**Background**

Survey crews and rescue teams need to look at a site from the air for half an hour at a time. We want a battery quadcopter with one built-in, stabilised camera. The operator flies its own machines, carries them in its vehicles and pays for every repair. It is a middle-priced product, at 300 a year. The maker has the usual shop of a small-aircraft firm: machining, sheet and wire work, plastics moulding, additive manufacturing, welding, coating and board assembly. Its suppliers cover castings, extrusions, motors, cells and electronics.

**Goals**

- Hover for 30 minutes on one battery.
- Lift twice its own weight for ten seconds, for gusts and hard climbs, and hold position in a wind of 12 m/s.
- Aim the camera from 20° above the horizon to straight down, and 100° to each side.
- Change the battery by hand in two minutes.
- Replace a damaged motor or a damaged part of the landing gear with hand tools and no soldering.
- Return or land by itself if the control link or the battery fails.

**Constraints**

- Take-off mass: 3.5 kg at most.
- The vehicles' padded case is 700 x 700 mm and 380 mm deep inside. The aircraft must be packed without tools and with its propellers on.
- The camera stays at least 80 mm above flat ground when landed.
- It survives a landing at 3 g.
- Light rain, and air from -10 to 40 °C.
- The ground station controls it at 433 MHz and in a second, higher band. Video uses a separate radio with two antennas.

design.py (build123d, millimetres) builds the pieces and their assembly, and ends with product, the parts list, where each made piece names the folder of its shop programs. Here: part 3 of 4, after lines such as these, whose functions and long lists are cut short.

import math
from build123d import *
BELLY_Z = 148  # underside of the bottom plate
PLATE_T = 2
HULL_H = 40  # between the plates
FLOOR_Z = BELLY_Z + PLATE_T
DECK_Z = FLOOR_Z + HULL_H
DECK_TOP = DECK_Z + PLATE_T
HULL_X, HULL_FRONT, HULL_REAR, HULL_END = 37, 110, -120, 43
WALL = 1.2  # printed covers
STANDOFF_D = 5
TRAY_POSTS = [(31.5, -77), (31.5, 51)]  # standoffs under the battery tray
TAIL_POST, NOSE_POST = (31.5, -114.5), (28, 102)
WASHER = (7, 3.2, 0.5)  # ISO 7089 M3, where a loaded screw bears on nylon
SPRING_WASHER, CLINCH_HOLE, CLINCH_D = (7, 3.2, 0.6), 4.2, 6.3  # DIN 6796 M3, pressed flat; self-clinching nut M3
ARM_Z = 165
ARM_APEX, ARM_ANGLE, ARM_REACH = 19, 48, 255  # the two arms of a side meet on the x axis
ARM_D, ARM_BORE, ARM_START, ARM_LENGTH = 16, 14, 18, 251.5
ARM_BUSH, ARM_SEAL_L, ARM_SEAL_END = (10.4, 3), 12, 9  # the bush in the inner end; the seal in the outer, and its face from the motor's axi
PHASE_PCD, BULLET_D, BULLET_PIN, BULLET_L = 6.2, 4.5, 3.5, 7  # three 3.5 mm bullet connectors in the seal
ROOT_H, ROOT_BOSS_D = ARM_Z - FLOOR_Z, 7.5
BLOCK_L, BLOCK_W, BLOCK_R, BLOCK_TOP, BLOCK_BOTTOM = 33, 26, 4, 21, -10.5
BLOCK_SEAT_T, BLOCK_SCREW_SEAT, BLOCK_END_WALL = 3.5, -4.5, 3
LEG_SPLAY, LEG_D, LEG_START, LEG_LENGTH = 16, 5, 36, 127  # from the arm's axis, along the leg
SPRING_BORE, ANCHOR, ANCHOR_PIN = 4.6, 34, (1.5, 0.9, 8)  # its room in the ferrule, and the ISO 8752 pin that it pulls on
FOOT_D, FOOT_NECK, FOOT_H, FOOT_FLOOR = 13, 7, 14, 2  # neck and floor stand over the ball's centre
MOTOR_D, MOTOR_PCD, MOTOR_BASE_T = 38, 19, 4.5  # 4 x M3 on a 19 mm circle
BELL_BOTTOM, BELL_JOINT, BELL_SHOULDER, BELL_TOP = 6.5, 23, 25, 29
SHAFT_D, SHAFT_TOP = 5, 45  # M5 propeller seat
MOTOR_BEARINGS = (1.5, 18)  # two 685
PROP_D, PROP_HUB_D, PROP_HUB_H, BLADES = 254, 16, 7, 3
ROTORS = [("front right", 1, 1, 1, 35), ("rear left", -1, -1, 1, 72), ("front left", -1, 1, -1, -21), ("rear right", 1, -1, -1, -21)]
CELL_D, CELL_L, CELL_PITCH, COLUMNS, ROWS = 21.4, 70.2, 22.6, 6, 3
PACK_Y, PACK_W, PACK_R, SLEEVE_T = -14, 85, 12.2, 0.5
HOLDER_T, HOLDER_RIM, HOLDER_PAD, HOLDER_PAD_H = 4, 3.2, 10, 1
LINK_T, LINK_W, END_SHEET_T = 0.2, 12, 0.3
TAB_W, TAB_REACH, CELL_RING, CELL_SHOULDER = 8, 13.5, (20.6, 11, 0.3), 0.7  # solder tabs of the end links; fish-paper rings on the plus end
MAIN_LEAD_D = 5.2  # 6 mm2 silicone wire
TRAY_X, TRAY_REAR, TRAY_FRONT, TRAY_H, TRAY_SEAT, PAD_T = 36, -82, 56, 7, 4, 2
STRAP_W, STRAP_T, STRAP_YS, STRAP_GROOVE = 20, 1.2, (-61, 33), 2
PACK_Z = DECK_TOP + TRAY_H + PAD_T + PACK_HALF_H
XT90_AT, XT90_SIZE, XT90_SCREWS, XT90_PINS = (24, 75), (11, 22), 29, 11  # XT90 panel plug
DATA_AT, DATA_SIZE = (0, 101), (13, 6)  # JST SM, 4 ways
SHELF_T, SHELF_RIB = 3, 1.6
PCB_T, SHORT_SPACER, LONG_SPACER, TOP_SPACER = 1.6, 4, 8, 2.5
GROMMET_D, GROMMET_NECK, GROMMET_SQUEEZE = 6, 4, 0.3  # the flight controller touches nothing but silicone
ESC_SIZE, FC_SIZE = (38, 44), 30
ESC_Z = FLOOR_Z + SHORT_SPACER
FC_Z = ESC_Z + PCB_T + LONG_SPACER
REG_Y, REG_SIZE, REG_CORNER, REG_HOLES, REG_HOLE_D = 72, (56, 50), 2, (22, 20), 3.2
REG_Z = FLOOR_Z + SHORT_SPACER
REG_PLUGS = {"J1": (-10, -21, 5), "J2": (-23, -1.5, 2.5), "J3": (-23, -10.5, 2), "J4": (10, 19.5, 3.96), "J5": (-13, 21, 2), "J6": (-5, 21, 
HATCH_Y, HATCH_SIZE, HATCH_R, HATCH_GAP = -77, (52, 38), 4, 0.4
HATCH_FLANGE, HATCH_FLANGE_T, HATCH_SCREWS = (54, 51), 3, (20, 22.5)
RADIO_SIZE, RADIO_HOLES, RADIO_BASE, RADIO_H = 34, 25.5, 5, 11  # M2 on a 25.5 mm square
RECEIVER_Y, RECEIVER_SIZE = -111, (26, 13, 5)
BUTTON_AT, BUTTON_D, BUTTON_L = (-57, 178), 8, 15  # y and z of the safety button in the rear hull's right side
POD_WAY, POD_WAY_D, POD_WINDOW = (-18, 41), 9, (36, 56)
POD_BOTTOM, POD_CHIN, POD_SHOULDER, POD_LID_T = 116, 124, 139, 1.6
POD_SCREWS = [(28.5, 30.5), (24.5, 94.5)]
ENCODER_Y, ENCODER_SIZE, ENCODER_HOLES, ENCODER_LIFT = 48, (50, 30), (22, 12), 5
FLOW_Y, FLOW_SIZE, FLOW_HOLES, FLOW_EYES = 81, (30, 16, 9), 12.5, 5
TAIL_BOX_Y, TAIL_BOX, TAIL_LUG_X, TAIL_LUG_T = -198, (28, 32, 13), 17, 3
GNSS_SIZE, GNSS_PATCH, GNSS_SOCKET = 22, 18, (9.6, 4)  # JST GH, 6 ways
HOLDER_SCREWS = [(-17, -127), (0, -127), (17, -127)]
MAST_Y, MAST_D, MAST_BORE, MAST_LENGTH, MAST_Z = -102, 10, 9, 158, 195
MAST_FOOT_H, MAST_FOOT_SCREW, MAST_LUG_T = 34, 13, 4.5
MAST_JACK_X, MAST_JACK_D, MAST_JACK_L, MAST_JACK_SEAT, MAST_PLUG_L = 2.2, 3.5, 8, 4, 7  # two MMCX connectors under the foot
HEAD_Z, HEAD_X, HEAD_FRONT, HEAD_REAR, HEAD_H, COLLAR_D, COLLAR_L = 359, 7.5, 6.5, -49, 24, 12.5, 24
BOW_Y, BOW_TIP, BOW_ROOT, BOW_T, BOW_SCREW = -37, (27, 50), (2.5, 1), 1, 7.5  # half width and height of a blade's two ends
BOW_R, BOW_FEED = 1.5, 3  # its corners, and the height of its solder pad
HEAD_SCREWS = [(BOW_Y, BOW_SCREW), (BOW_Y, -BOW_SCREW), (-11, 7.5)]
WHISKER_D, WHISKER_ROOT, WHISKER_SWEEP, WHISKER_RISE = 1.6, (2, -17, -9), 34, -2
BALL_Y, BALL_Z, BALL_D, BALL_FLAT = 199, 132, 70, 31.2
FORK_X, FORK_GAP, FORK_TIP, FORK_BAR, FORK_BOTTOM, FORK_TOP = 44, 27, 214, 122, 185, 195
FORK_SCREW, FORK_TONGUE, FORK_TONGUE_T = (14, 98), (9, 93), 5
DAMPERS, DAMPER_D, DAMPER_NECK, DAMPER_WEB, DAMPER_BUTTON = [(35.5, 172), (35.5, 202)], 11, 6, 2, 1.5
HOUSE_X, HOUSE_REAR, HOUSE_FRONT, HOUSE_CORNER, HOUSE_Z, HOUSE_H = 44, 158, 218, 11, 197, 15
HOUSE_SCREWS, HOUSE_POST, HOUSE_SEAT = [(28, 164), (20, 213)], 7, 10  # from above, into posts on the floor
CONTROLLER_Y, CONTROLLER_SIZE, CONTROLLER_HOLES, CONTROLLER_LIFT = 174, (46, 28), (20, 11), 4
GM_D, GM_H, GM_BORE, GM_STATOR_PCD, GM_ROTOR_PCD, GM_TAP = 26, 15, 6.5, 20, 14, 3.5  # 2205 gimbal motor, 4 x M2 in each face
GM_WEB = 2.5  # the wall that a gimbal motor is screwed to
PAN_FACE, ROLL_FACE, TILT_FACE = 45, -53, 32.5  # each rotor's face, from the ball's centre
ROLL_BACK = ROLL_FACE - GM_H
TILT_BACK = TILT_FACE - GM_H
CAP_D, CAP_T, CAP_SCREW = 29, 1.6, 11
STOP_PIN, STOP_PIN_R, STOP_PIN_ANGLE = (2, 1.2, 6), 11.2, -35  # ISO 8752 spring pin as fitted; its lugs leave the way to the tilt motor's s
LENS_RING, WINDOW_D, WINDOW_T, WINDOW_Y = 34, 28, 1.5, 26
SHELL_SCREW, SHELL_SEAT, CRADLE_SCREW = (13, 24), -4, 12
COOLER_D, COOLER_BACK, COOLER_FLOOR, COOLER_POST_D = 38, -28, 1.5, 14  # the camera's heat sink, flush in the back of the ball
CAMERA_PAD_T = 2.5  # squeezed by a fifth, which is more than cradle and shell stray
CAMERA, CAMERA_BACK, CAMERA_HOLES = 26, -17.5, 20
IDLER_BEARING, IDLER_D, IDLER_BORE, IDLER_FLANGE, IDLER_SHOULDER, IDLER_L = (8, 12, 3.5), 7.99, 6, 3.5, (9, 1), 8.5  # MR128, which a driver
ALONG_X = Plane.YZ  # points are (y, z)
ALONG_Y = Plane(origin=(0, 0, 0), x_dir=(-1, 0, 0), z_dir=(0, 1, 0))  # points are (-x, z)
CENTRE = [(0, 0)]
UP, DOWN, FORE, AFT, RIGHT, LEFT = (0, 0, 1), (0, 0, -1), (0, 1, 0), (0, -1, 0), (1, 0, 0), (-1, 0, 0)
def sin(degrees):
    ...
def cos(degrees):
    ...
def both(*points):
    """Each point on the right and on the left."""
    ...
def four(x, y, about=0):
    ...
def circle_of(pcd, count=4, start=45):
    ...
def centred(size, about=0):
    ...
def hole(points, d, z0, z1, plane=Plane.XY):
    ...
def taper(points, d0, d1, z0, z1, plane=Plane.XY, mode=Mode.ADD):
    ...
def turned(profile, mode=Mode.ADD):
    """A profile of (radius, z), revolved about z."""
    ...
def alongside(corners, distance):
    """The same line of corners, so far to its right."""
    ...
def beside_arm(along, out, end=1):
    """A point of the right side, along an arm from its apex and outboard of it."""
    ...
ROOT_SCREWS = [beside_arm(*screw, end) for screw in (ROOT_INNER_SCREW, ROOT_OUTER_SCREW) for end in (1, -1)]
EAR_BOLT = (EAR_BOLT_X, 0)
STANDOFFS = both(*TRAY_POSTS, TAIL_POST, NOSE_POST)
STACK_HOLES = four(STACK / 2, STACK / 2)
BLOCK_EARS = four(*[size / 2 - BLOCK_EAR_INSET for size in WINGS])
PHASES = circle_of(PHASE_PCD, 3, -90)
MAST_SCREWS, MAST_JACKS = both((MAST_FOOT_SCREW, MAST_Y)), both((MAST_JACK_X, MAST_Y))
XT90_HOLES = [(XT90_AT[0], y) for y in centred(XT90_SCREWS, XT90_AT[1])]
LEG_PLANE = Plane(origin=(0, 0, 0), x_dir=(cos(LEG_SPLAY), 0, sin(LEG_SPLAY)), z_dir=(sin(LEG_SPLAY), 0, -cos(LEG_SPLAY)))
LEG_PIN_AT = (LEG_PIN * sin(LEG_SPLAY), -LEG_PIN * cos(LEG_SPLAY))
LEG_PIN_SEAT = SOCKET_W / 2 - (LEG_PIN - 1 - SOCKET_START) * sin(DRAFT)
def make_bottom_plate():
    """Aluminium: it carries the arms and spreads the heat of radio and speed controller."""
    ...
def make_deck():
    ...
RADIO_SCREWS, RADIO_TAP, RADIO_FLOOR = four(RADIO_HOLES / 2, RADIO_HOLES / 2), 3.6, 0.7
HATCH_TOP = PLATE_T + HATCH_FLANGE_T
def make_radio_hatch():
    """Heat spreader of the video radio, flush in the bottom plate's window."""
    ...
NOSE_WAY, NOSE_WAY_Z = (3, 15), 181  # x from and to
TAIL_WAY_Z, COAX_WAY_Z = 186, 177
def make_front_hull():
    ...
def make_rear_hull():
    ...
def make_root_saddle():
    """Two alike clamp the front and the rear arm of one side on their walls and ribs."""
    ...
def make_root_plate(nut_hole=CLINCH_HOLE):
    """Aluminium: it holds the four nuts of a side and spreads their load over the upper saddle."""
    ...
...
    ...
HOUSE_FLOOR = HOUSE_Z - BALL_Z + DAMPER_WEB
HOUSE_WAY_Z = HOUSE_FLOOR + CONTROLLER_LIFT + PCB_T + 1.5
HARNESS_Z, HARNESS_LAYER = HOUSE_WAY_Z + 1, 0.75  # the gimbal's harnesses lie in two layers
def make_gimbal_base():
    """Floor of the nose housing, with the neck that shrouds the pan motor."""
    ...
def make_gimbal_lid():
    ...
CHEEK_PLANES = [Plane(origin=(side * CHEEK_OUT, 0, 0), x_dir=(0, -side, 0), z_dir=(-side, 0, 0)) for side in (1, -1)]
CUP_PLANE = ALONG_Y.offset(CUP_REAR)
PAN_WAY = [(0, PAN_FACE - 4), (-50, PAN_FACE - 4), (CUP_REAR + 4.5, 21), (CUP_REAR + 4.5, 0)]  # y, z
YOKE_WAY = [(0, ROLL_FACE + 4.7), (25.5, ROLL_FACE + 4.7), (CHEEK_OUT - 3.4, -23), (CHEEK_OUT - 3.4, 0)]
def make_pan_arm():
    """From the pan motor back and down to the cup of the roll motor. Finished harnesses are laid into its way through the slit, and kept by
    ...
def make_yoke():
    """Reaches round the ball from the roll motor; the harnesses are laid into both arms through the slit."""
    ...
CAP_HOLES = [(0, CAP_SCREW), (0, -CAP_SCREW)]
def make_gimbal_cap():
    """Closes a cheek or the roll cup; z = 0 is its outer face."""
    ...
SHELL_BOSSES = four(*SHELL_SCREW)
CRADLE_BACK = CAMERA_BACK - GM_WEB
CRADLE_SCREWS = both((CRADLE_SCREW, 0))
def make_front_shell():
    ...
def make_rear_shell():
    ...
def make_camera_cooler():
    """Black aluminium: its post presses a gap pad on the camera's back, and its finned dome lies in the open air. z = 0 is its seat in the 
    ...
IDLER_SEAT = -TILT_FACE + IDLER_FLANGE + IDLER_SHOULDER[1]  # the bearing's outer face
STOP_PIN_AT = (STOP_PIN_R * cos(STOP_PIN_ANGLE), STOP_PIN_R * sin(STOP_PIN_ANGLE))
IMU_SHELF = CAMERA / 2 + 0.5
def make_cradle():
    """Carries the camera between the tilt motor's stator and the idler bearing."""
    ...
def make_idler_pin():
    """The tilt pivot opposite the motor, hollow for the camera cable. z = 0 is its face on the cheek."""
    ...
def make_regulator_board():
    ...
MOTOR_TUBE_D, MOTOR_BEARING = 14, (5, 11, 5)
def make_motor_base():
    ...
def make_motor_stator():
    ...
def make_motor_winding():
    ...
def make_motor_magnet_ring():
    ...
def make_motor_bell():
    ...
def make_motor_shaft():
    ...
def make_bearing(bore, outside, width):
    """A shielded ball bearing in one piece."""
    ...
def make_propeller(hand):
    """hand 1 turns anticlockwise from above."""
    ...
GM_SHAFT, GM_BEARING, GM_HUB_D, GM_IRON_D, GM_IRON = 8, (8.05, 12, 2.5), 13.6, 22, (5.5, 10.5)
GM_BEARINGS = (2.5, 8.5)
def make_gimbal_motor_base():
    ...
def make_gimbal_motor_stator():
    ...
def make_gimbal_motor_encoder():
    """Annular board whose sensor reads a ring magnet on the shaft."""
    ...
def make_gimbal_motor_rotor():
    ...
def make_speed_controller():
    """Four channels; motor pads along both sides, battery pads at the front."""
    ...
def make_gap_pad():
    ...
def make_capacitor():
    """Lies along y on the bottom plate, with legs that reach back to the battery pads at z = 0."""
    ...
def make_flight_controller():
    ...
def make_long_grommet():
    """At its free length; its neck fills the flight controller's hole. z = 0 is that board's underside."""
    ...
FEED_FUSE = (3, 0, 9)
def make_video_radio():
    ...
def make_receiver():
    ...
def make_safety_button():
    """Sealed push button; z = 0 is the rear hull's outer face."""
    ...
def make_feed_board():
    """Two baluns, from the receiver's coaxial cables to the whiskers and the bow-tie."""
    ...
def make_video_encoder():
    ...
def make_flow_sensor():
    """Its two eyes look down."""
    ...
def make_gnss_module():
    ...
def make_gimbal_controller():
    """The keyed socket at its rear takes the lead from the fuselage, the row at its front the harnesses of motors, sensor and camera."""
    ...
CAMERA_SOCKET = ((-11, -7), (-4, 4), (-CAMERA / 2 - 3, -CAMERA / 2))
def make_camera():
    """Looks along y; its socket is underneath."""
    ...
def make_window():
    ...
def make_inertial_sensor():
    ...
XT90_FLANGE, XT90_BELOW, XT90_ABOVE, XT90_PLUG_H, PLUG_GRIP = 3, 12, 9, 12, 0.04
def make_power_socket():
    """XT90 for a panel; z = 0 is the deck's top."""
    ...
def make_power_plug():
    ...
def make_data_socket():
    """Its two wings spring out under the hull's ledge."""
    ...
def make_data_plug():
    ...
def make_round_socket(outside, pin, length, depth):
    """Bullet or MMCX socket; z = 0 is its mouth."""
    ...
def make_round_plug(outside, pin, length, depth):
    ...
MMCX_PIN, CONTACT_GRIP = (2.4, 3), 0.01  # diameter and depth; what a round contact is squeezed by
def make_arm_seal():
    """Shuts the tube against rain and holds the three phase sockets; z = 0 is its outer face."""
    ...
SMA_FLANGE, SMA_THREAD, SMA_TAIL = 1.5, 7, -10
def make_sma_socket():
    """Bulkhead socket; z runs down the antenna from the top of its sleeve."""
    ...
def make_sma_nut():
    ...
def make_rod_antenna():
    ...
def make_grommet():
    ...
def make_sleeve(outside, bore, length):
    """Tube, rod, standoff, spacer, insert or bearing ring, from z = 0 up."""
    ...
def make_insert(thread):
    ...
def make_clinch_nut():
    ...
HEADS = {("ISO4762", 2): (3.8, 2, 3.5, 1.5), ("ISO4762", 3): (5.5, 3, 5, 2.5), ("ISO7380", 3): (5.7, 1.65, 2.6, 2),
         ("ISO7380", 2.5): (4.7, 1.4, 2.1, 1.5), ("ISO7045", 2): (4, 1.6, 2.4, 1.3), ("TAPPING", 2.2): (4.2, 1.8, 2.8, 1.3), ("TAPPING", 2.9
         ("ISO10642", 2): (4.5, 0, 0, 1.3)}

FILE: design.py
def make_screw(standard, d, length):
    head, high, top, key = HEADS[standard, d]
    r, point = d / 2, 0.8 * d if standard == "TAPPING" else 0.12 * d
    shank = [(0, -length), (max(r - point, 0.2), -length), (r, point - length)]
    if standard == "ISO10642":
        profile = shank + [(r, r - head / 2), (head / 2, 0), (0, 0)]
    else:
        side = high * {"ISO4762": 0.9, "ISO7380": 0.2}.get(standard, 0.5)
        profile = shank + [(r, 0), (head / 2, 0), (head / 2, side), ((0.7 * head + 0.3 * top) / 2, (0.45 * side + 0.55 * high)), (top / 2, high), (0, high)]
    with BuildPart() as screw:
        turned(profile)
        with BuildSketch(Plane.XY.offset(high)):
            RegularPolygon(key / 2, 6, major_radius=False)
        extrude(amount=-0.4 * d, mode=Mode.SUBTRACT)
    return screw.part


NUTS = {2: (4, 1.6, 2.2), 2.5: (5, 2, 2.75), 3: (5.5, 2.4, 4), 5: (8, 4.7, 6.2)}  # ISO 10511: across flats, hexagon, whole height


def make_lock_nut(d):
    flats, hexagon, high = NUTS[d]
    with BuildPart() as nut:
        with BuildSketch():
            RegularPolygon(flats / 2, 6, major_radius=False)
        extrude(amount=hexagon)
        taper(CENTRE, 0.94 * flats, 0.8 * flats, hexagon, high)
        hole(CENTRE, d, 0, high)
    return nut.part


# ================================================================ places
def at(point, way=UP, across=None):
    """A place whose z points along way."""
    return Plane(origin=point, z_dir=way, x_dir=across or (FORE if abs(way[0]) == 1 else RIGHT)).location


def standing(points, z, frame=Location()):
    return [frame * Pos(x, y, z) for x, y in points]


def hanging(points, z, frame=Location()):
    return [frame * at((x, y, z), DOWN) for x, y in points]


def spot(frame, *point):
    return tuple((frame * Pos(*point)).position)


def heading(frame, way):
    return tuple(Vector(spot(frame, *way)) - frame.position)


MOTOR_X, MOTOR_Y = beside_arm(ARM_REACH, 0)
BLOCKS = [at((side * MOTOR_X, end * MOTOR_Y, ARM_Z), UP, (side * cos(ARM_ANGLE), end * sin(ARM_ANGLE), 0)) for _, side, end, _, _ in ROTORS]
MOTORS = [frame * Pos(0, 0, BLOCK_TOP) for frame in BLOCKS]
LEGS = [frame * LEG_PLANE.location for frame in BLOCKS]
PROPELLERS = [Pos(side * MOTOR_X, end * MOTOR_Y, ARM_Z + BLOCK_TOP + BELL_TOP) * Rot(0, 0, angle) for _, side, end, _, angle in ROTORS]
ROOTS = [Pos(0, 0, ARM_Z) * Rot(0, 0, angle) for angle in (0, 180)]
PACK, HEAD, BALL = Pos(0, PACK_Y, PACK_Z), Pos(0, MAST_Y, HEAD_Z), Pos(0, BALL_Y, BALL_Z)
PACK_ENDS = [PACK * at((side * CELL_L / 2, 0, 0), (side, 0, 0), (0, side, 0)) for side in (1, -1)]
GIMBAL_MOTORS = [BALL * at((0, 0, PAN_FACE + GM_H), DOWN), BALL * at((0, ROLL_BACK, 0), FORE), BALL * at((TILT_BACK, 0, 0), RIGHT)]
IDLER = BALL * at((-TILT_FACE, 0, 0), RIGHT)
CAPS = [BALL * plane.location for plane in (CUP_PLANE.rotated((0, 90, 0)), *CHEEK_PLANES)]
RODS = [rod_plane(side).location for side in (1, -1)]
RADIO_Z = BELLY_Z + HATCH_TOP
ENCODER_Z, FLOW_Z = (z + POD_LID_T + ENCODER_LIFT for z in (POD_BOTTOM, POD_CHIN))
CONTROLLER_Z = BALL_Z + HOUSE_FLOOR + CONTROLLER_LIFT
POD_SEATS = list(zip(POD_SCREWS, (POD_BOTTOM, POD_CHIN)))
FEED_AT, IMU_AT = (WALL - HEAD_X, -26, 0), (2, -11.5, IMU_SHELF + 2)
CAPACITOR_AT, FEED_FUSE_AT = (-7, 19.5, ESC_Z + PCB_T), (-13, 19.5, ESC_Z + PCB_T)
SEALS = [frame * at((ARM_SEAL_END, 0, 0), RIGHT) for frame in BLOCKS]
COOLER = BALL * at((0, COOLER_BACK, 0), AFT)
MAST_JACK_TOP = DECK_Z - MAST_JACK_SEAT + MAST_JACK_L
KEEPERS, KEEPER_Z = both(DAMPERS[1]), (FORK_BOTTOM - DAMPER_BUTTON, HOUSE_Z + DAMPER_WEB + DAMPER_BUTTON)  # a bolt through each front damper catches the gimbal if a button pulls out
# Each half row of three cells is one parallel group, and the groups snake from the top front to the middle front.
PLUS_SIDE = [1 if (r + (c >= COLUMNS // 2)) % 2 else -1 for r in range(ROWS) for c in range(COLUMNS)]
CELL_PLACES = [PACK * at((0, y, z), (side, 0, 0)) for (y, z), side in zip(CELLS, PLUS_SIDE)]
# end of the pack (0 right, 1 left), middle column as seen from that side, middle row; the plus link is turned round, so that its tab points down
LINKS = {"Long link": [(0, 2.5, 0), (1, 2.5, 2)], "Ladder link": [(0, 1, 1.5), (1, 1, 0.5), (1, 4, 0.5)], "End link": [(0, 4, 2), (0, 4, 1)]}

# Each machine screw is locked: by a nylon-insert nut, or else by medium thread locker in its tapped hole, clinch nut or insert.
SCREWS = {"Root screw": ("ISO4762", 3, 40), "Ear bolt": ("ISO4762", 3, 50), "Keeper screw": ("ISO4762", 3, 25), "Motor screw": ("ISO4762", 3, 8),
          "Block screw": ("TAPPING", 2.9, 13), "Leg screw": ("ISO7380", LEG_SCREW_D, 18), "Floor screw": ("ISO7380", 3, 8), "Deck screw": ("ISO7380", 3, 8),
          "Tray screw": ("ISO7380", 3, 12), "Fork screw": ("ISO7380", 3, 12), "Stack screw": ("ISO7380", 3, 25), "Regulator screw": ("ISO7380", 3, 12),
          "Holder screw": ("ISO7380", 3, 8), "Mast screw": ("ISO7380", 3, 12), "Hatch screw": ("ISO10642", 2, 5), "Radio screw": ("ISO7045", 2, 8),
          "Socket screw": ("ISO7045", 2, 8), "Tail screw": ("ISO4762", 2, 8), "Pod screw": ("ISO4762", 2, 5), "Board screw": ("TAPPING", 2.2, 6.5),
          "Head screw": ("TAPPING", 2.2, 9.5), "Lid screw": ("TAPPING", 2.2, 9.5), "Shell screw": ("TAPPING", 2.2, 9.5), "Cradle screw": ("TAPPING", 2.2, 9.5),
          "Gimbal screw": ("ISO7045", 2, 6), "Camera screw": ("ISO7045", 2, 6), "Cap screw": ("ISO10642", 2, 5)}
LOCK_NUTS = {"Propeller nut": 5, "Keeper nut": 3, "Ear nut": 3, "Base nut": 3, "Stack nut": 3, "Fork nut": 3, "Leg nut": 2.5, "Tail nut": 2}
HEAT_SET = {"Pod insert": 3, "Pod lid insert": 2, "Holder insert": 3, "Mast insert": 3, "Cap insert": 2}


def gimbal_screw_places():
    """Four at each face, from the base out: pan stator and rotor, roll stator and rotor, tilt stator and rotor, idler pin."""
    places = []
    for motor, wall in zip(GIMBAL_MOTORS, (GM_WEB + 0.5, GM_WEB + 0.5, GM_WEB)):
        places += hanging(circle_of(GM_STATOR_PCD), -GM_WEB, motor) + standing(circle_of(GM_ROTOR_PCD), GM_H + wall, motor)
    return places + hanging(circle_of(GM_ROTOR_PCD), -GM_WEB, IDLER)


def link_places(name):
    return [PACK_ENDS[end] * Pos(column(c), row(r), 0) * Rot(0, 0, 180 * (r == ROWS - 1)) for end, c, r in LINKS[name]]


# ================================================================ wiring
def lead(d, colour, *corners, radius=None):
    """A cable along straight runs and round bends. A corner is (x, y, z) on the frame, or (body, (x, y, z))."""
    corners = [c if isinstance(c[0], str) else ("frame", c) for c in corners]
    points = [Vector(p) for _, p in corners]
    ways = [(b - a).normalized() for a, b in zip(points, points[1:])]
    through = [(corners[0][0], points[0], ways[0])]
    for (body, _), point, before, after in zip(corners[1:], points[1:], ways, ways[1:]):
        back = (radius or 3.5 * d) * math.tan(math.radians(before.get_angle(after)) / 2)
        through += [(body, point - before * back, before), (body, point + after * back, after)]
    through.append((corners[-1][0], points[-1], ways[-1]))
    return {"d": d, "finish": f"{colour} rubber", "through": [[body, [round(v, 2) for v in p], [round(v, 3) for v in way]] for body, p, way in through]}


def motor_leads():
    """Three phases from each motor: 16 AWG round the block's outer end to the plugs, 14 AWG from the sockets through the clear tube to the speed controller's pads."""
    leads, outboard, inboard, top = [], BLOCK_L / 2 + 8.5, 12 - ARM_REACH, BLOCK_TOP + 2
    for frame, (_, side, end, _, _) in zip(BLOCKS, ROTORS):
        for v, z in PHASES:
            exit_v, pad = 3 * round(v / 3), 7.5 + 5 * side * end * round(v / 3)
            leads += [lead(2.8, "black", spot(frame, 13, exit_v, top), spot(frame, outboard, exit_v, top), spot(frame, outboard, v, z), spot(frame, ARM_SEAL_END + BULLET_L, v, z), radius=8.5),
                      lead(3.4, "black", spot(frame, ARM_SEAL_END - ARM_SEAL_L, v, z), spot(frame, inboard, v, z), (side * 17.5, end * pad, ESC_Z + PCB_T + 1.2), radius=10.3)]
    return leads


def pack_leads():
    x, (plug_x, plug_y), right, d = PACK_LEAD_X, XT90_AT, PACK_ENDS[0], MAIN_LEAD_D
    plus, data, minus = (PACK_Z + z for z, _ in PACK_LEADS)
    plus_tab, minus_tab = (spot(right, *tab, LINK_T + d / 2) for tab in TABS)
    minus_y, plus_y = centred(XT90_PINS, plug_y)
    top, under, pad, bend = DECK_TOP + XT90_ABOVE + XT90_PLUG_H, DECK_TOP - XT90_BELOW, ESC_Z + PCB_T + d / 2, 3 * d
    rear, front = centred(PROTECTION_SIZE[0], PROTECTION_AT)
    run, edge, board = under - bend, PROTECTION_SIZE[1] / 2, HOLDER_PAD_H + END_SHEET_T + PROTECTION_T + 0.4
    leads = [lead(d, "red", plus_tab, (x, plus_tab[1] + 16, plus), (x, 73, plus), (plug_x, plus_y, 228), (plug_x, plus_y, top), radius=bend),
             lead(d, "black", minus_tab, (x, 70.5, minus), (plug_x, minus_y, 219), (plug_x, minus_y, top), radius=bend),
             lead(2.6, "red", spot(right, front, 0, board + 0.9), (x, 20, data), (x, 63, data), (4, 64, 230), (*DATA_AT, 216), (*DATA_AT, DECK_Z + 7), radius=8),
             lead(d, "red", (plug_x, plus_y, under), (plug_x, plus_y, run), (4, 58, run), (4, 30, pad), (4, 19.5, pad), radius=bend),
             lead(d, "black", (plug_x, minus_y, under), (plug_x, minus_y, run), (13, 44, run), (13, 28, pad), (13, 19.5, pad), radius=bend)]
    # The taps are soldered to the links before these are welded. The two thick ones carry the charging current.
    for tap, colour, start, end in ((1.2, "red", (front - 3, edge), (10, row(2))), (1.2, "black", (front, -4), (10, -4)),
                                    (0.6, "white", (rear + 5, edge), (rear + 5, row(2))), (0.6, "white", (rear + 5, -edge), (rear + 5, row(0)))):
        leads.append(lead(tap, colour, spot(right, *start, board), spot(right, *end, LINK_T + tap / 2)))
    far = -CELL_L - 3.2
    for start, (u, v), end in ((rear, (column(0.5), row(0.5)), (column(0.5), -2)), (front, (column(2.5), row(1.5)), (column(2.5), 20)), (front, (column(2.5), row(0.5)), (9, row(0.5)))):
        leads.append(lead(0.6, "white", *[spot(right, *point) for point in ((start, v, board), (u, v, board), (u, v, far), (*end, far), (*end, -CELL_L - LINK_T))]))  # through the pack
    # The thermistor's bead is bonded to a can in the middle of the pack.
    gap, can = (column(0.5), row(1.5)), (column(1) - CELL_D / 2 * cos(45), row(1) + CELL_D / 2 * sin(45))
    return leads + [lead(0.6, "white", *[spot(right, *point) for point in ((rear, gap[1], board), (*gap, board), (*gap, -CELL_L / 2), (*can, -CELL_L / 2))])]

def fuselage_leads():
    board, under, fc_z, fc_y = REG_Z + PCB_T, FLOOR_Z + 1.3, FC_Z + PCB_T + 1.5, FC_SIZE / 2
    radio_front, radio_rear, radio_z = HATCH_Y + RADIO_SIZE / 2, HATCH_Y - RADIO_SIZE / 2, RADIO_Z + 3
    flow_z, (fuse_x, fuse_y, esc_top) = FLOW_Z + PCB_T + 1.5, FEED_FUSE_AT

    def from_plug(name, pin, z):
        x, y, pitch = REG_PLUGS[name]
        return (x + pin * pitch / 2, REG_Y + y, board), (x + pin * pitch / 2, REG_Y + y, z)

    def to_pod(k, z, end=ENCODER_Z + PCB_T + 4):
        x, y = circle_of(4.6, 6, 90)[k]
        return (POD_WAY[0] + x, POD_WAY[1] + y, z), (POD_WAY[0] + x, POD_WAY[1] + y, end)

    def to_nose(x):
        z = BALL_Z + HOUSE_WAY_Z
        return (x, 130, NOSE_WAY_Z), (x, 146, z), (x, CONTROLLER_Y - CONTROLLER_SIZE[1] / 2, z)

    leads = [lead(1.8, "red", *from_plug("J1", 1, 178), (fuse_x, fuse_y, 178), (fuse_x, fuse_y, esc_top + FEED_FUSE[2])),
             lead(1.8, "black", *from_plug("J1", -1, 178), (fuse_x - 4, fuse_y, 178), (fuse_x - 4, fuse_y, esc_top))]
    for k, (pin, colour) in enumerate(((-1, "red"), (1, "black"))):
        x, flow_x = pin * 0.7 - 4.8, REG_PLUGS["J6"][0] + pin
        leads += [lead(1.4, colour, *from_plug("J2", pin, 186), (pin - 22, 30, 186), (pin - 10, -30, 183), (pin - 10, -46, radio_z), (pin - 10, radio_front, radio_z)),
                  lead(1.2, colour, *from_plug("J3", pin, 170 - pin), (-2, 57, 170 - pin), (x, 26, fc_z), (x, fc_y, fc_z)),
                  lead(1.8, colour, *from_plug("J4", pin, NOSE_WAY_Z), (pin + 11.5, 104, NOSE_WAY_Z), *to_nose(pin + 11.5)),
                  lead(1.2, colour, *from_plug("J5", pin, 175 + pin), *to_pod(1 + k, 175 + pin)),
                  lead(1, colour, *from_plug("J6", pin, 167), (flow_x, REG_Y + 29, 167), (flow_x, REG_Y + 29, under), (flow_x, FLOW_Y, under), (flow_x, FLOW_Y, FLOW_Z + PCB_T + 3), radius=3.2)]
    leads += [lead(0.7, "white", (0, -21.5, ESC_Z + PCB_T + 1.5), (0, -27, ESC_Z + PCB_T + 1.5), (0, -27, FC_Z - 1.5), (0, -fc_y, FC_Z - 1.5), radius=2.3),
              lead(1.6, "grey", (*DATA_AT, DECK_Z - 5), (*DATA_AT, 177), (5, 44, 177), (5, 26, fc_z), (5, fc_y, fc_z)),
              lead(1.6, "grey", (2.6, fc_y, fc_z), (2.6, 24, fc_z), (2.6, 42, NOSE_WAY_Z), (8, 70, NOSE_WAY_Z), (5, 90, NOSE_WAY_Z), (7.5, 104, NOSE_WAY_Z), *to_nose(7.5)),
              lead(1.6, "grey", (0.2, fc_y, fc_z), (0.2, 23, fc_z), (-3, 28, 182), *to_pod(4, 182)),
              lead(1.6, "black", *reversed(to_pod(5, 184)), (0, 82, NOSE_WAY_Z), (2.6, 92, NOSE_WAY_Z), (5, 104, NOSE_WAY_Z), *to_nose(5)),
              lead(1.6, "blue", *reversed(to_pod(3, 182)), (-20, 18, 182), (-5, -28, 178), (-5, -46, radio_z), (-5, radio_front, radio_z)),
              lead(1.2, "grey", (-9, FLOW_Y - 4, flow_z), (POD_WAY[0], FLOW_Y - 4, flow_z), *reversed(to_pod(0, 173, flow_z)), (-10, 46, 173), (-2.2, 36, 173), (-2.2, 23, fc_z), (-2.2, fc_y, fc_z)),
              lead(1.6, "grey", (0, -fc_y, fc_z), (0, -34, fc_z), (0, -48, radio_z), (0, radio_front, radio_z)),
              lead(1, "white", (5.7, -fc_y, fc_z), (5.7, -28, fc_z), (14, *BUTTON_AT), (HULL_X - BUTTON_L, *BUTTON_AT)),
              *[lead(0.9, colour, (pin - 4, -fc_y, fc_z), (pin - 4, -26, fc_z), (pin - 15, -36, fc_z), (pin - 15, -60, 172), (pin - 10, RECEIVER_Y, 172), (pin - 10, RECEIVER_Y, FLOOR_Z + RECEIVER_SIZE[2] - 2))
                for pin, colour in ((-1.2, "red"), (0, "black"), (1.2, "grey"))],
              lead(2, "black", (4, -fc_y, fc_z), (4, -28, fc_z), (7, -90, 181), (7, -104, 181), (0, -115, TAIL_WAY_Z), (0, TAIL_BOX_Y + GNSS_SIZE / 2 + GNSS_SOCKET[1], TAIL_WAY_Z))]
    feed_x, feed_y = FEED_AT[0] + 1, MAST_Y + FEED_AT[1]
    for side, rod in zip((1, -1), RODS):
        x, jack, plug_top = side * 4, side * MAST_JACK_X, MAST_JACK_TOP + MAST_PLUG_L
        slack = [(side * 3.6 * cos(90 * k), MAST_Y + side * 3.6 * sin(90 * k), plug_top + 14 + 5 * k) for k in range(25)]  # lets the foot rise 30 mm over its plugs
        leads += [lead(1.8, "black", (x, radio_rear, radio_z + 1), (x, -101, radio_z + 1), (x, -110, COAX_WAY_Z), spot(rod, 0, 0, -19), spot(rod, 0, 0, SMA_TAIL)),
                  lead(1.1, "black", (side, RECEIVER_Y, FLOOR_Z + RECEIVER_SIZE[2]), (side, RECEIVER_Y, 166), (jack, MAST_Y, 180), (jack, MAST_Y, DECK_Z - MAST_JACK_SEAT)),
                  lead(1.1, "black", (jack, MAST_Y, plug_top), (jack, MAST_Y, plug_top + 6), *slack, (side, MAST_Y, HEAD_Z - 14), (side, MAST_Y, HEAD_Z + side),
                       (feed_x + 0.6, MAST_Y - 13, HEAD_Z + side), (feed_x + 0.6, feed_y + 4, HEAD_Z + side)),
                  lead(0.5, "white", (feed_x, feed_y - 4, HEAD_Z + side * BOW_FEED), (-0.6, feed_y - 4, HEAD_Z + side * BOW_FEED), (-0.6, MAST_Y + BOW_Y, HEAD_Z + side * BOW_FEED)),
                  lead(0.5, "white", (feed_x, feed_y + 3 + side, HEAD_Z - 3), (side * 1.5, feed_y + 3 + side, HEAD_Z - 3), spot(HEAD, side * WHISKER_ROOT[0], *WHISKER_ROOT[1:]))]
    return leads


def gimbal_leads():
    """Fine flexible harnesses, which twist inside the hollow shafts. Their keyed plugs, JST ACH and SUR, are under 5 mm across and pass shafts and liner."""
    on = lambda body, *point: (body, spot(BALL, *point))
    socket, shelf, pitch, encoder = CONTROLLER_Y + CONTROLLER_SIZE[1] / 2 - 2 - BALL_Y, IMU_AT[2] + 2.5, 2 * HARNESS_LAYER, 6.2

    def down_arm(x, layer, z=0):
        """From the controller over the anchor post, through the pan shaft and along the pan arm to the back of the roll motor."""
        corners = alongside([(socket, HARNESS_Z), (0, HARNESS_Z), *PAN_WAY[:-1], (PAN_WAY[-1][0], z), (ROLL_BACK + 1.2, z)], layer)
        return [on("frame" if k < 2 else "pan arm", x, *corner) for k, corner in enumerate(corners)]

    def round_yoke(side, layer):
        return down_arm(side * pitch, layer)[:-1] + [on("yoke", side * max(x, pitch), y, -layer) for x, y in YOKE_WAY]

    slot, imu_x, leads = TILT_BACK - GM_WEB, IMU_AT[0] + 7, []
    camera_x, camera_z = IDLER_SEAT + IDLER_BEARING[2] + 5.5, sum(CAMERA_SOCKET[2]) / 2
    for way, d, colour in ((1, 1.4, "red"), (-1, 1, "black")):
        layer = way * HARNESS_LAYER
        leads += [lead(d, colour, on("frame", 3.2 * way, socket, HARNESS_Z), on("frame", 3.2 * way, 5.3, HARNESS_Z), on("frame", 3.2 * way, 5.3, PAN_FACE + GM_H - 1.2)),
                  lead(d, colour, *down_arm(0, layer, encoder - 0.3), radius=4.3),
                  lead(d, colour, *round_yoke(1, layer), on("ball", slot - layer, 0, -layer), on("ball", slot - layer, 0, shelf + layer),
                       on("ball", slot - layer, -10 + layer, shelf + layer), on("ball", imu_x, -10 + layer, shelf + layer), radius=4.3),
                  lead(0.7, colour, *round_yoke(-1, layer), on("ball", camera_x - layer, 0, -layer), on("ball", camera_x - layer, 0, camera_z - layer),
                       on("ball", CAMERA_SOCKET[0][0], 0, camera_z - layer), radius=4.3),
                  lead(d, colour, on("ball", imu_x, layer - 14.5, shelf), on("ball", TILT_BACK + 2.8, layer - 14.5, shelf), on("ball", TILT_BACK + 2.8, layer - 8, 10.2 + layer))]
    return leads


# ================================================================ assembly
def copies(name, last=1, first=1):
    return [f"{name}-{k}" for k in range(first, last + 1)]


def set_of(name, size, k):
    """The k-th set (from 0) of so many copies."""
    return copies(name, size * (k + 1), size * k + 1)


def put(what, way=None, travel=20, **more):
    step = {"put": [what] if isinstance(what, str) else what, **more}
    return {**step, "from": list(way), "travel": travel} if way else step


def group(name, *steps):
    return {"group": name, "steps": list(steps)}


def tapped(points, d, pitch, z0, z1, plane=Plane.XY):
    return [{"male": False, "d": d, "pitch": pitch, "from": list(plane.from_local_coords((x, y, z0))), "to": list(plane.from_local_coords((x, y, z1)))} for x, y in points]


def stud(d, pitch, z0, z1):
    return [{**tapped(CENTRE, d, pitch, z0, z1)[0], "male": True}]


def motor_parts(k):
    """Fixed and turning parts of the k-th rotor motor."""
    return ([f"{name}-{k + 1}" for name in ("Motor base", "Motor stator", "Motor winding")] + set_of("Motor bearing", 2, k),
            [f"{name}-{k + 1}" for name in ("Motor magnet ring", "Motor bell", "Motor shaft")])


def gimbal_motor_parts(k):
    return ([f"Gimbal motor {name}-{k + 1}" for name in ("base", "stator", "encoder")] + set_of("Gimbal motor bearing", 2, k), [f"Gimbal motor rotor-{k + 1}"])


def gimbal_screws(k):
    return set_of("Gimbal screw", 4, k)


def cap_parts(k):
    return [f"Gimbal cap-{k + 1}", *set_of("Cap screw", 2, k), *set_of("Cap insert", 2, k)]


def cap_steps(k, way):
    return [put(f"Gimbal cap-{k + 1}", way), put(set_of("Cap screw", 2, k), way)]


def arm_steps(k):
    """A short slave pin holds the spring's eye in the ferrule's slot until the leg screw pushes it out. The leg nut is run up until it just touches."""
    n, down_leg, across, outward = k + 1, heading(LEGS[k], UP), heading(BLOCKS[k], FORE), heading(BLOCKS[k], RIGHT)
    return group(f"arm {n}", put(f"Motor block-{n}"), put(sum(motor_parts(k), []), UP), put(set_of("Motor washer", 4, k), DOWN, 30), put(set_of("Motor screw", 4, k), DOWN, 30),
                 group(f"tube {n}", put(f"Arm-{n}"), put(f"Arm bush-{n}", heading(BLOCKS[k], LEFT)),
                       group(f"seal {n}", put(f"Arm seal-{n}"), put(set_of("Phase socket", 3, k), heading(BLOCKS[k], LEFT))), put(f"@seal {n}", outward, 25)), put(f"@tube {n}", DOWN),
                 put(f"Leg block-{n}", DOWN), put(set_of("Block screw", 4, k), DOWN), put(set_of("Phase plug", 3, k), outward),
                 group(f"leg {n}", put(f"Ferrule-{n}"), put(f"Leg spring-{n}", down_leg, 35), put(f"Anchor pin-{n}", across), put(f"Leg-{n}", down_leg, 30), put(f"Foot-{n}", down_leg)),
                 put(f"@leg {n}", down_leg, 40), put(f"Leg screw-{n}", across, 25), put(f"Leg nut-{n}", [-v for v in across]))


def cell_steps(k):
    return [group(f"cell {k + 1}", put(f"Cell-{k + 1}"), put(f"Cell ring-{k + 1}", (PLUS_SIDE[k], 0, 0))), put(f"@cell {k + 1}", RIGHT)]


def link_copies(end):
    return [f"{name}-{k + 1}" for name, places in LINKS.items() for k, place in enumerate(places) if place[0] == end]


def link_welds():
    welds = []
    for name, places in LINKS.items():
        for k, (end, c, r) in enumerate(places):
            y, reach = column(c) * (1, -1)[end], (COLUMNS if name == "Long link" else COLUMNS // 2) * CELL_PITCH / 2
            welds += [[f"{name}-{k + 1}", f"Cell-{n + 1}", "weld"] for n, (cy, cz) in enumerate(CELLS) if abs(cy - y) < reach and abs(cz - row(r)) < 0.6 * CELL_PITCH]
    return welds


if __name__ == "__main__":
    screw = {name: make_screw(*size) for name, size in SCREWS.items()}
    nut = {name: make_lock_nut(d) for name, d in LOCK_NUTS.items()}
    insert = {name: make_insert(d) for name, d in HEAT_SET.items()}
    washer = make_sleeve(*WASHER)

    def fit(piece, places):
        return [place * piece for place in places]

    def each(frames, *places):
        return [frame * place for frame in frames for place in places]

    assembly = Compound(children=[
        Pos(0, 0, BELLY_Z) * make_bottom_plate(),  # Bottom plate-1
        Pos(0, 0, DECK_Z) * make_deck(),  # Deck-1
        Pos(0, 0, FLOOR_Z) * make_front_hull(),  # Front hull-1
        Pos(0, 0, FLOOR_Z) * make_rear_hull(),  # Rear hull-1
        *fit(make_sleeve(STANDOFF_D, 3, HULL_H), standing(STANDOFFS, FLOOR_Z)),  # Standoff
        *fit(screw["Floor screw"], hanging(STANDOFFS, BELLY_Z)),  # Floor screw
        *fit(screw["Deck screw"], standing(both(TAIL_POST), DECK_TOP)),  # Deck screw
        *fit(make_root_saddle(), ROOTS + each(ROOTS, Rot(180, 0, 0))),  # Root saddle
        *fit(make_root_plate(), each(ROOTS, Pos(0, 0, ROOT_H))),  # Root plate
        *fit(make_clinch_nut(), each(ROOTS, *standing(ROOT_SCREWS, ROOT_H + PLATE_T))),  # Root nut
        *fit(make_root_cap(), each(ROOTS, Pos(0, 0, ROOT_H + PLATE_T))),  # Root cap
        *fit(make_sleeve(*SPRING_WASHER), each(ROOTS, *hanging(ROOT_SCREWS, BELLY_Z - ARM_Z))),  # Root washer
        *fit(screw["Root screw"], each(ROOTS, *hanging(ROOT_SCREWS, BELLY_Z - ARM_Z - SPRING_WASHER[2]))),  # Root screw
        *fit(screw["Ear bolt"], hanging(both(EAR_BOLT), BELLY_Z)),  # Ear bolt
        *fit(nut["Ear nut"], standing(both(EAR_BOLT), DECK_TOP)),  # Ear nut

        *fit(make_arm(), each(BLOCKS, Pos(ARM_START - ARM_REACH, 0, 0))),  # Arm
        *fit(make_sleeve(ARM_BORE - 0.05, *ARM_BUSH), each(BLOCKS, at((ARM_START - ARM_REACH, 0, 0), RIGHT))),  # Arm bush
        *fit(make_arm_seal(), SEALS),  # Arm seal
        *fit(make_round_socket(BULLET_D, BULLET_PIN, ARM_SEAL_L, BULLET_L), each(SEALS, *standing(PHASES, 0))),  # Phase socket
        *fit(make_round_plug(BULLET_D, BULLET_PIN, BULLET_L, BULLET_L), each(SEALS, *standing(PHASES, 0))),  # Phase plug
        *fit(make_motor_block(), BLOCKS),  # Motor block
        *fit(make_leg_block(), BLOCKS),  # Leg block
        *fit(screw["Block screw"], each(BLOCKS, *hanging(BLOCK_EARS, BLOCK_SCREW_SEAT))),  # Block screw
        *fit(make_ferrule(), each(LEGS, Pos(0, 0, FERRULE_START))),  # Ferrule
        *fit(make_leg_spring(), each(LEGS, Pos(0, 0, SPRING_START))),  # Leg spring
        *fit(make_sleeve(*ANCHOR_PIN), each(LEGS, at((0, -ANCHOR_PIN[2] / 2, ANCHOR), FORE))),  # Anchor pin
        *fit(make_sleeve(LEG_D, 0, LEG_LENGTH), each(LEGS, Pos(0, 0, LEG_START))),  # Leg
        *fit(make_foot(), each(LEGS, at((0, 0, LEG_START + LEG_LENGTH + FOOT_FLOOR), DOWN))),  # Foot
        *fit(screw["Leg screw"], each(BLOCKS, at((LEG_PIN_AT[0], LEG_PIN_SEAT, LEG_PIN_AT[1]), FORE))),  # Leg screw
        *fit(nut["Leg nut"], each(BLOCKS, at((LEG_PIN_AT[0], -LEG_PIN_SEAT, LEG_PIN_AT[1]), AFT))),  # Leg nut

        *fit(make_motor_base(), MOTORS),  # Motor base
        *fit(make_motor_stator(), MOTORS),  # Motor stator
        *fit(make_motor_winding(), MOTORS),  # Motor winding
        *fit(make_bearing(SHAFT_D + 0.03, *MOTOR_BEARING[1:]), each(MOTORS, *[Pos(0, 0, z) for z in MOTOR_BEARINGS])),  # Motor bearing
        *fit(make_motor_magnet_ring(), MOTORS),  # Motor magnet ring
        *fit(make_motor_bell(), MOTORS),  # Motor bell
        *fit(make_motor_shaft(), MOTORS),  # Motor shaft
        *fit(washer, each(MOTORS, *hanging(circle_of(MOTOR_PCD), -BLOCK_SEAT_T))),  # Motor washer
        *fit(screw["Motor screw"], each(MOTORS, *hanging(circle_of(MOTOR_PCD), -BLOCK_SEAT_T - WASHER[2]))),  # Motor screw
        *fit(make_propeller(1), PROPELLERS[:2]),  # Propeller CCW
        *fit(make_propeller(-1), PROPELLERS[2:]),  # Propeller CW
        *fit(nut["Propeller nut"], each(PROPELLERS, Pos(0, 0, PROP_HUB_H))),  # Propeller nut

        *fit(screw["Stack screw"], hanging(STACK_HOLES, BELLY_Z)),  # Stack screw
        *fit(make_sleeve(*WASHER), standing(STACK_HOLES, ESC_Z + PCB_T)),  # Stack washer
        *fit(nut["Base nut"], standing(STACK_HOLES, ESC_Z + PCB_T + WASHER[2])),  # Base nut
        Pos(0, 0, FLOOR_Z) * make_gap_pad(),  # Gap pad-1
        *fit(make_sleeve(GROMMET_D, 3, TOP_SPACER + GROMMET_SQUEEZE), standing(STACK_HOLES, FC_Z + PCB_T)),  # Top grommet
        *fit(make_long_grommet(), standing(STACK_HOLES, FC_Z)),  # Long grommet
        *fit(nut["Stack nut"], standing(STACK_HOLES, FC_Z + PCB_T + TOP_SPACER)),  # Stack nut
        Pos(0, 0, ESC_Z) * make_speed_controller(),  # Speed controller-1
        Pos(*CAPACITOR_AT) * make_capacitor(),  # Capacitor-1
        Pos(*FEED_FUSE_AT) * make_sleeve(*FEED_FUSE),  # Feed fuse-1
        Pos(0, 0, FC_Z) * make_flight_controller(),  # Flight controller-1
        Pos(0, REG_Y, REG_Z) * make_regulator_board(),  # Regulator board-1
        *fit(make_sleeve(6, 3.2, SHORT_SPACER), standing(four(*REG_HOLES, REG_Y) + STACK_HOLES, FLOOR_Z)),  # Spacer
        *fit(screw["Regulator screw"], standing(four(*REG_HOLES, REG_Y), REG_Z + PCB_T)),  # Regulator screw
        Pos(0, HATCH_Y, BELLY_Z) * make_radio_hatch(),  # Radio hatch-1
        *fit(screw["Hatch screw"], hanging(four(*HATCH_SCREWS, HATCH_Y), BELLY_Z)),  # Hatch screw
        Pos(0, HATCH_Y, RADIO_Z) * make_video_radio(),  # Video radio-1
        *fit(screw["Radio screw"], standing(RADIO_SCREWS, RADIO_Z + RADIO_BASE, Pos(0, HATCH_Y, 0))),  # Radio screw
        Pos(0, RECEIVER_Y, FLOOR_Z) * make_receiver(),  # Receiver-1
        at((HULL_X, *BUTTON_AT), RIGHT) * make_safety_button(),  # Safety button-1
        Pos(*POD_WAY, BELLY_Z) * make_grommet(),  # Cable grommet-1

        Pos(0, 0, BELLY_Z) * make_pod(),  # Pod-1
        Pos(0, 0, POD_BOTTOM) * make_pod_lid(),  # Pod lid-1
        *fit(insert["Pod insert"], standing(four(*REG_HOLES, REG_Y), BELLY_Z)),  # Pod insert
        *fit(insert["Pod lid insert"], [place for point, z in POD_SEATS for place in hanging(both(point), z + POD_LID_T)]),  # Pod lid insert
        *fit(screw["Pod screw"], [place for point, z in POD_SEATS for place in hanging(both(point), z)]),  # Pod screw
        Pos(0, ENCODER_Y, ENCODER_Z) * make_video_encoder(),  # Video encoder-1
        Pos(0, FLOW_Y, FLOW_Z) * make_flow_sensor(),  # Flow sensor-1
        *fit(screw["Board screw"], standing(four(*CONTROLLER_HOLES, CONTROLLER_Y), CONTROLLER_Z + PCB_T) + standing(four(*ENCODER_HOLES, ENCODER_Y), ENCODER_Z + PCB_T)
             + standing(both((FLOW_HOLES, FLOW_Y)), FLOW_Z + PCB_T)),  # Board screw

        Pos(0, TAIL_BOX_Y, DECK_Z) * make_tail_box(),  # Tail box-1
        Pos(0, TAIL_BOX_Y, DECK_Z + GNSS_SEAT) * make_gnss_module(),  # Satellite receiver-1
        Pos(0, TAIL_BOX_Y, DECK_TOP) * make_tail_cover(),  # Tail cover-1
        *fit(screw["Tail screw"], hanging(both((TAIL_LUG_X, TAIL_BOX_Y)), DECK_Z - TAIL_LUG_T)),  # Tail screw
        *fit(nut["Tail nut"], standing(both((TAIL_LUG_X, TAIL_BOX_Y)), DECK_TOP)),  # Tail nut
        Pos(0, 0, FLOOR_Z) * make_antenna_holder(),  # Antenna holder-1
        *fit(insert["Holder insert"], hanging(HOLDER_SCREWS, FLOOR_Z)),  # Holder insert
        Pos(0, 0, BELLY_Z - WALL) * make_tail_guard(),  # Tail guard-1
        *fit(screw["Holder screw"], hanging(HOLDER_SCREWS, BELLY_Z - WALL)),  # Holder screw
        *fit(make_sma_socket(), RODS),  # SMA socket
        *fit(make_sma_nut(), RODS),  # SMA nut
        *fit(make_rod_antenna(), RODS),  # Rod antenna
        Pos(0, MAST_Y, DECK_TOP) * make_mast_foot(),  # Mast foot-1
        *fit(insert["Mast insert"], standing(MAST_SCREWS, DECK_Z)),  # Mast insert
        *fit(washer, standing(MAST_SCREWS, DECK_TOP + MAST_LUG_T)),  # Mast washer
        *fit(screw["Mast screw"], standing(MAST_SCREWS, DECK_TOP + MAST_LUG_T + WASHER[2])),  # Mast screw
        *fit(make_round_socket(MAST_JACK_D, MMCX_PIN[0], MAST_JACK_L, MMCX_PIN[1]), standing(MAST_JACKS, MAST_JACK_TOP)),  # Mast socket
        *fit(make_round_plug(MAST_JACK_D, MMCX_PIN[0], MAST_PLUG_L, MMCX_PIN[1]), standing(MAST_JACKS, MAST_JACK_TOP)),  # Mast plug
        Pos(0, MAST_Y, MAST_Z) * make_mast(),  # Mast-1
        HEAD * make_head_left(),  # Head left-1
        HEAD * make_head_right(),  # Head right-1
        *fit(screw["Head screw"], standing(HEAD_SCREWS, HEAD_SCREW_SEAT, HEAD * ALONG_X.location)),  # Head screw
        *fit(make_bow_tie_blade(), [HEAD * at((-BOW_T / 2, BOW_Y, 0), RIGHT, way) for way in (FORE, AFT)]),  # Bow-tie blade
        *fit(make_whisker(), [HEAD * whisker_plane(side).location for side in (1, -1)]),  # Whisker
        HEAD * at(FEED_AT, RIGHT) * make_feed_board(),  # Feed board-1

        Pos(0, 0, DECK_TOP) * make_battery_tray(),  # Battery tray-1
        *fit(screw["Tray screw"], standing(both(*TRAY_POSTS), DECK_TOP + TRAY_SEAT)),  # Tray screw
        Pos(0, (TRAY_REAR + TRAY_FRONT) / 2, DECK_TOP + TRAY_H) * make_grip_pad(),  # Grip pad-1
        *fit(make_cell(), CELL_PLACES),  # Cell
        *fit(make_sleeve(*CELL_RING), each(CELL_PLACES, Pos(0, 0, CELL_L / 2 - CELL_SHOULDER))),  # Cell ring
        *fit(make_cell_holder(), PACK_ENDS),  # Cell holder
        *fit(make_long_link(), link_places("Long link")),  # Long link
        *fit(make_ladder_link(), link_places("Ladder link")),  # Ladder link
        *fit(make_end_link(), link_places("End link")),  # End link
        PACK_ENDS[0] * Pos(PROTECTION_AT, 0, HOLDER_PAD_H) * make_board_barrier(),  # Board barrier-1
        PACK_ENDS[0] * Pos(PROTECTION_AT, 0, HOLDER_PAD_H + END_SHEET_T) * make_protection_board(),  # Protection board-1
        *fit(make_end_sheet(), each(PACK_ENDS, Pos(0, 0, HOLDER_TOP))),  # End sheet
        PACK * make_pack_sleeve(),  # Pack sleeve-1
        *fit(make_strap(), [Pos(0, y, DECK_TOP) for y in STRAP_YS]),  # Strap
        Pos(*XT90_AT, DECK_TOP) * make_power_socket(),  # Power socket-1
        *fit(screw["Socket screw"], hanging(XT90_HOLES, DECK_Z - SHELF_T)),  # Socket screw
        Pos(*XT90_AT, DECK_TOP) * make_power_plug(),  # Power plug-1
        Pos(*DATA_AT, DECK_Z) * make_data_socket(),  # Data socket-1
        Pos(*DATA_AT, DECK_Z) * make_data_plug(),  # Data plug-1

        Pos(0, 0, DECK_TOP) * make_nose_fork(),  # Nose fork-1
        *fit(washer, standing(both(NOSE_POST, FORK_SCREW), DECK_TOP + FORK_TONGUE_T)),  # Fork washer
        *fit(screw["Fork screw"], standing(both(NOSE_POST, FORK_SCREW), DECK_TOP + FORK_TONGUE_T + WASHER[2])),  # Fork screw
        *fit(nut["Fork nut"], hanging(both(FORK_SCREW), DECK_Z)),  # Fork nut
        *fit(make_damper(), standing(both(*DAMPERS), FORK_BOTTOM)),  # Damper
        *fit(washer, hanging(KEEPERS, KEEPER_Z[0]) + standing(KEEPERS, KEEPER_Z[1])),  # Keeper washer
        *fit(screw["Keeper screw"], hanging(KEEPERS, KEEPER_Z[0] - WASHER[2])),  # Keeper screw
        *fit(nut["Keeper nut"], standing(KEEPERS, KEEPER_Z[1] + WASHER[2])),  # Keeper nut
        BALL * make_gimbal_base(),  # Gimbal base-1
        BALL * make_gimbal_lid(),  # Gimbal lid-1
        *fit(screw["Lid screw"], standing(both(*HOUSE_SCREWS), BALL_Z + HOUSE_FLOOR + HOUSE_SEAT)),  # Lid screw
        Pos(0, CONTROLLER_Y, CONTROLLER_Z) * make_gimbal_controller(),  # Gimbal controller-1
        *fit(make_gimbal_motor_base(), GIMBAL_MOTORS),  # Gimbal motor base
        *fit(make_gimbal_motor_stator(), GIMBAL_MOTORS),  # Gimbal motor stator
        *fit(make_gimbal_motor_encoder(), GIMBAL_MOTORS),  # Gimbal motor encoder
        *fit(make_bearing(*GM_BEARING), each(GIMBAL_MOTORS, *[Pos(0, 0, z) for z in GM_BEARINGS])),  # Gimbal motor bearing
        *fit(make_gimbal_motor_rotor(), GIMBAL_MOTORS),  # Gimbal motor rotor
        *fit(screw["Gimbal screw"], gimbal_screw_places()),  # Gimbal screw
        BALL * make_pan_arm(),  # Pan arm-1
        BALL * make_yoke(),  # Yoke-1
        *fit(make_gimbal_cap(), CAPS),  # Gimbal cap

        *fit(insert["Cap insert"], each(CAPS, *hanging(CAP_HOLES, CAP_T))),  # Cap insert
        *fit(screw["Cap screw"], each(CAPS, *hanging(CAP_HOLES, 0))),  # Cap screw
        BALL * make_cradle(),  # Cradle-1
        IDLER * make_idler_pin(),  # Idler pin-1
        IDLER * make_sleeve(IDLER_BORE - 0.05, IDLER_BORE - 1, IDLER_L),  # Pin liner-1
        IDLER * Pos(*STOP_PIN_AT, 0.4) * make_sleeve(*STOP_PIN),  # Stop pin-1
        BALL * at((IDLER_SEAT, 0, 0), RIGHT) * make_sleeve(IDLER_BEARING[0] + 1.6, IDLER_BEARING[0], IDLER_BEARING[2]),  # Idler inner ring-1
        BALL * at((IDLER_SEAT, 0, 0), RIGHT) * make_sleeve(IDLER_BEARING[1], IDLER_BEARING[0] + 2, IDLER_BEARING[2]),  # Idler outer ring-1
        BALL * make_camera(),  # Camera-1
        *fit(screw["Camera screw"], hanging(four(CAMERA_HOLES / 2, CAMERA_HOLES / 2), CRADLE_BACK, BALL * ALONG_Y.location)),  # Camera screw
        BALL * Pos(*IMU_AT) * make_inertial_sensor(),  # Inertial sensor-1
        BALL * make_rear_shell(),  # Rear shell-1
        BALL * make_front_shell(),  # Front shell-1
        BALL * at((0, WINDOW_Y, 0), FORE) * make_window(),  # Window-1
        COOLER * make_camera_cooler(),  # Camera cooler-1
        BALL * at((0, CAMERA_BACK, 0), AFT) * make_sleeve(COOLER_POST_D - 1, 0, CAMERA_PAD_T),  # Camera pad-1
        *fit(screw["Cradle screw"], standing(CRADLE_SCREWS, COOLER_FLOOR, COOLER)),  # Cradle screw
        *fit(screw["Shell screw"], hanging(SHELL_BOSSES, SHELL_SEAT, BALL * ALONG_Y.location)),  # Shell screw
    ])

    NYLON, CARBON, TAN, BLUE, GREEN = "#232427 plastic", "#1a1a1c plastic", "#8a7650 paint", "#1f5fbf plastic", "#1d5a34 plastic"
    MOTOR = "brushless outrunner motor 3115, 900 rpm/V, 6S, 60 A peak, N42SH magnets"
    GIMBAL_MOTOR = "brushless gimbal motor 2205, 12 V 0.8 A, 6.5 mm hollow shaft, with 12 bit magnetic encoder"
    SMA_PITCH = 25.4 / 36
    PRINTED = ["Front hull", "Rear hull", "Root cap", "Pod", "Pod lid", "Tail box", "Antenna holder", "Mast foot",
               "Head left", "Head right", "Battery tray", "Cell holder", "Nose fork", "Gimbal base", "Gimbal lid", "Pan arm", "Yoke", "Gimbal cap", "Cradle",
               "Rear shell", "Front shell"]
    ROTOR_BODIES = [f"{name} rotor" for name, *_ in ROTORS]
    LEG_BODIES = [f"{name} leg" for name, *_ in ROTORS]
    PROPELLER_COPIES = copies("Propeller CCW", 2) + copies("Propeller CW", 2)
    BALL_AT = [0, BALL_Y, BALL_Z]

    def made(name, material, finish, **more):
        return {name: {"folder": name.lower().replace(" ", "_").replace("-", "_"), "material": material, "finish": finish, **more}}

    def bought(name, what, material, finish, grams, **more):
        return {name: {"bought": what, "material": material, "finish": finish, "grams": grams, **more}}

    def plating(name):
        return "blackened steel" if name.split()[0] in ("Propeller", "Keeper", "Block", "Cap", "Head", "Shell", "Cradle", "Lid") else "zinc steel"

    def flight(turns, **gimbal):
        return {**{body: hand * 360 * turns for body, (_, _, _, hand, _) in zip(ROTOR_BODIES, ROTORS)}, **gimbal}

    product = {
        "name": "Observation quadcopter with ball camera",
        "yearly": 300,
        "balances": True,
        "pieces": {
            **{name: made(name, "PA12", NYLON)[name] for name in PRINTED},
            **{name: made(name, "PA6-GF30", NYLON)[name] for name in ("Root saddle", "Motor block", "Leg block")},
            **made("Bottom plate", "aluminium 6061-T6", TAN),
            **made("Root plate", "aluminium 6061-T6", "black anodised aluminium"),
            **made("Radio hatch", "aluminium 6061-T6", TAN, threads=tapped(four(*HATCH_SCREWS), 2, 0.4, PLATE_T, HATCH_TOP) + tapped(RADIO_SCREWS, 2, 0.4, HATCH_TOP, HATCH_TOP - RADIO_TAP)),
            **made("Deck", "phenolic laminate", CARBON),
            **made("Arm", "aluminium 7075-T6", "#1c1c1e paint"),
            **made("Mast", "aluminium 7075-T6", "#1c1c1e paint"),
            **made("Ferrule", "aluminium 6061-T6", "aluminium"),
            **made("Leg spring", "stainless steel 304", "stainless steel"),
            **made("Camera cooler", "aluminium 6061-T6", "black anodised aluminium"),
            **made("Idler pin", "aluminium 6061-T6", "aluminium", threads=tapped(circle_of(GM_ROTOR_PCD), 2, 0.4, 0, IDLER_FLANGE)),
            **made("Foot", "rubber EPDM", "black rubber"),
            **made("Tail guard", "acetal (POM)", NYLON),
            **made("Grip pad", "foam", "black rubber"),
            **made("Bow-tie blade", "FR4", "#2a2b2e plastic"),
            **made("Whisker", "stainless spring steel 301", "#4a3a28 paint"),
            **made("Long link", "copper", "copper"),
            **made("Ladder link", "copper", "copper"),
            **made("End link", "copper", "copper"),
            **made("End sheet", "PC", BLUE),
            **made("Board barrier", "PC", BLUE),
            **made("Tail cover", "PC", CARBON),
            **made("Regulator board", "FR4", GREEN),
            **bought("Motor base", MOTOR, "aluminium", "#202022 paint", 7, threads=tapped(circle_of(MOTOR_PCD), 3, 0.5, 0, MOTOR_BASE_T)),
            **bought("Motor stator", MOTOR, "steel", "steel", 31),
            **bought("Motor winding", MOTOR, "copper", "#6e2a1c paint", 25),
            **bought("Motor bearing", MOTOR, "steel", "steel", 2),
            **bought("Motor magnet ring", MOTOR, "steel", "#34312f paint", 31),
            **bought("Motor bell", MOTOR, "aluminium", "#202022 paint", 6),
            **bought("Motor shaft", MOTOR, "steel", "blackened steel", 6, threads=stud(SHAFT_D, 0.8, BELL_TOP + 3, SHAFT_TOP)),
            **bought("Propeller CCW", "three-blade propeller 10 x 5, anticlockwise", "PA6-GF30", "#17181a plastic", 15),
            **bought("Propeller CW", "three-blade propeller 10 x 5, clockwise", "PA6-GF30", "#17181a plastic", 15),
            **bought("Gimbal motor base", GIMBAL_MOTOR, "aluminium", "#202022 paint", 4, threads=tapped(circle_of(GM_STATOR_PCD), 2, 0.4, 0, GM_TAP + 0.5)),
            **bought("Gimbal motor stator", GIMBAL_MOTOR, "copper", "copper", 8),
            **bought("Gimbal motor encoder", GIMBAL_MOTOR, "FR4", GREEN, 0.5),
            **bought("Gimbal motor bearing", GIMBAL_MOTOR, "steel", "steel", 0.6),
            **bought("Gimbal motor rotor", GIMBAL_MOTOR, "aluminium", "#202022 paint", 9, threads=tapped(circle_of(GM_ROTOR_PCD), 2, 0.4, GM_H, GM_H - GM_TAP)),
            **bought("Leg", f"pultruded carbon fibre rod {LEG_D} x {LEG_LENGTH}", "carbon fibre", CARBON, 3.9),
            **bought("Standoff", "round aluminium standoff M3 x 40, tapped through", "aluminium", "#202022 paint", 1.5, threads=tapped(CENTRE, 3, 0.5, 0, HULL_H)),
            **bought("Spacer", "nylon spacer 6 x 3.2 x 4", "PA6", "white plastic", 0.1),
            **bought("Gap pad", "self-adhesive thermal gap pad 13 x 34 x 1.25, 3 W/mK", "silicone", "grey rubber", 1.5),
            **bought("Camera pad", "self-adhesive thermal gap pad, 13 across x 2.5, 3 W/mK", "silicone", "grey rubber", 0.8),
            **bought("Top grommet", "silicone stack ring M3", "silicone", "blue rubber", 0.06),
            **bought("Long grommet", "silicone stack grommet M3 for a 4 mm hole", "silicone", "blue rubber", 0.1),
            **bought("Cable grommet", "rubber grommet for a 9 mm hole", "rubber", "black rubber", 0.3),
            **bought("Arm bush", "rubber cable bush for a 14 mm tube", "rubber", "black rubber", 0.25),
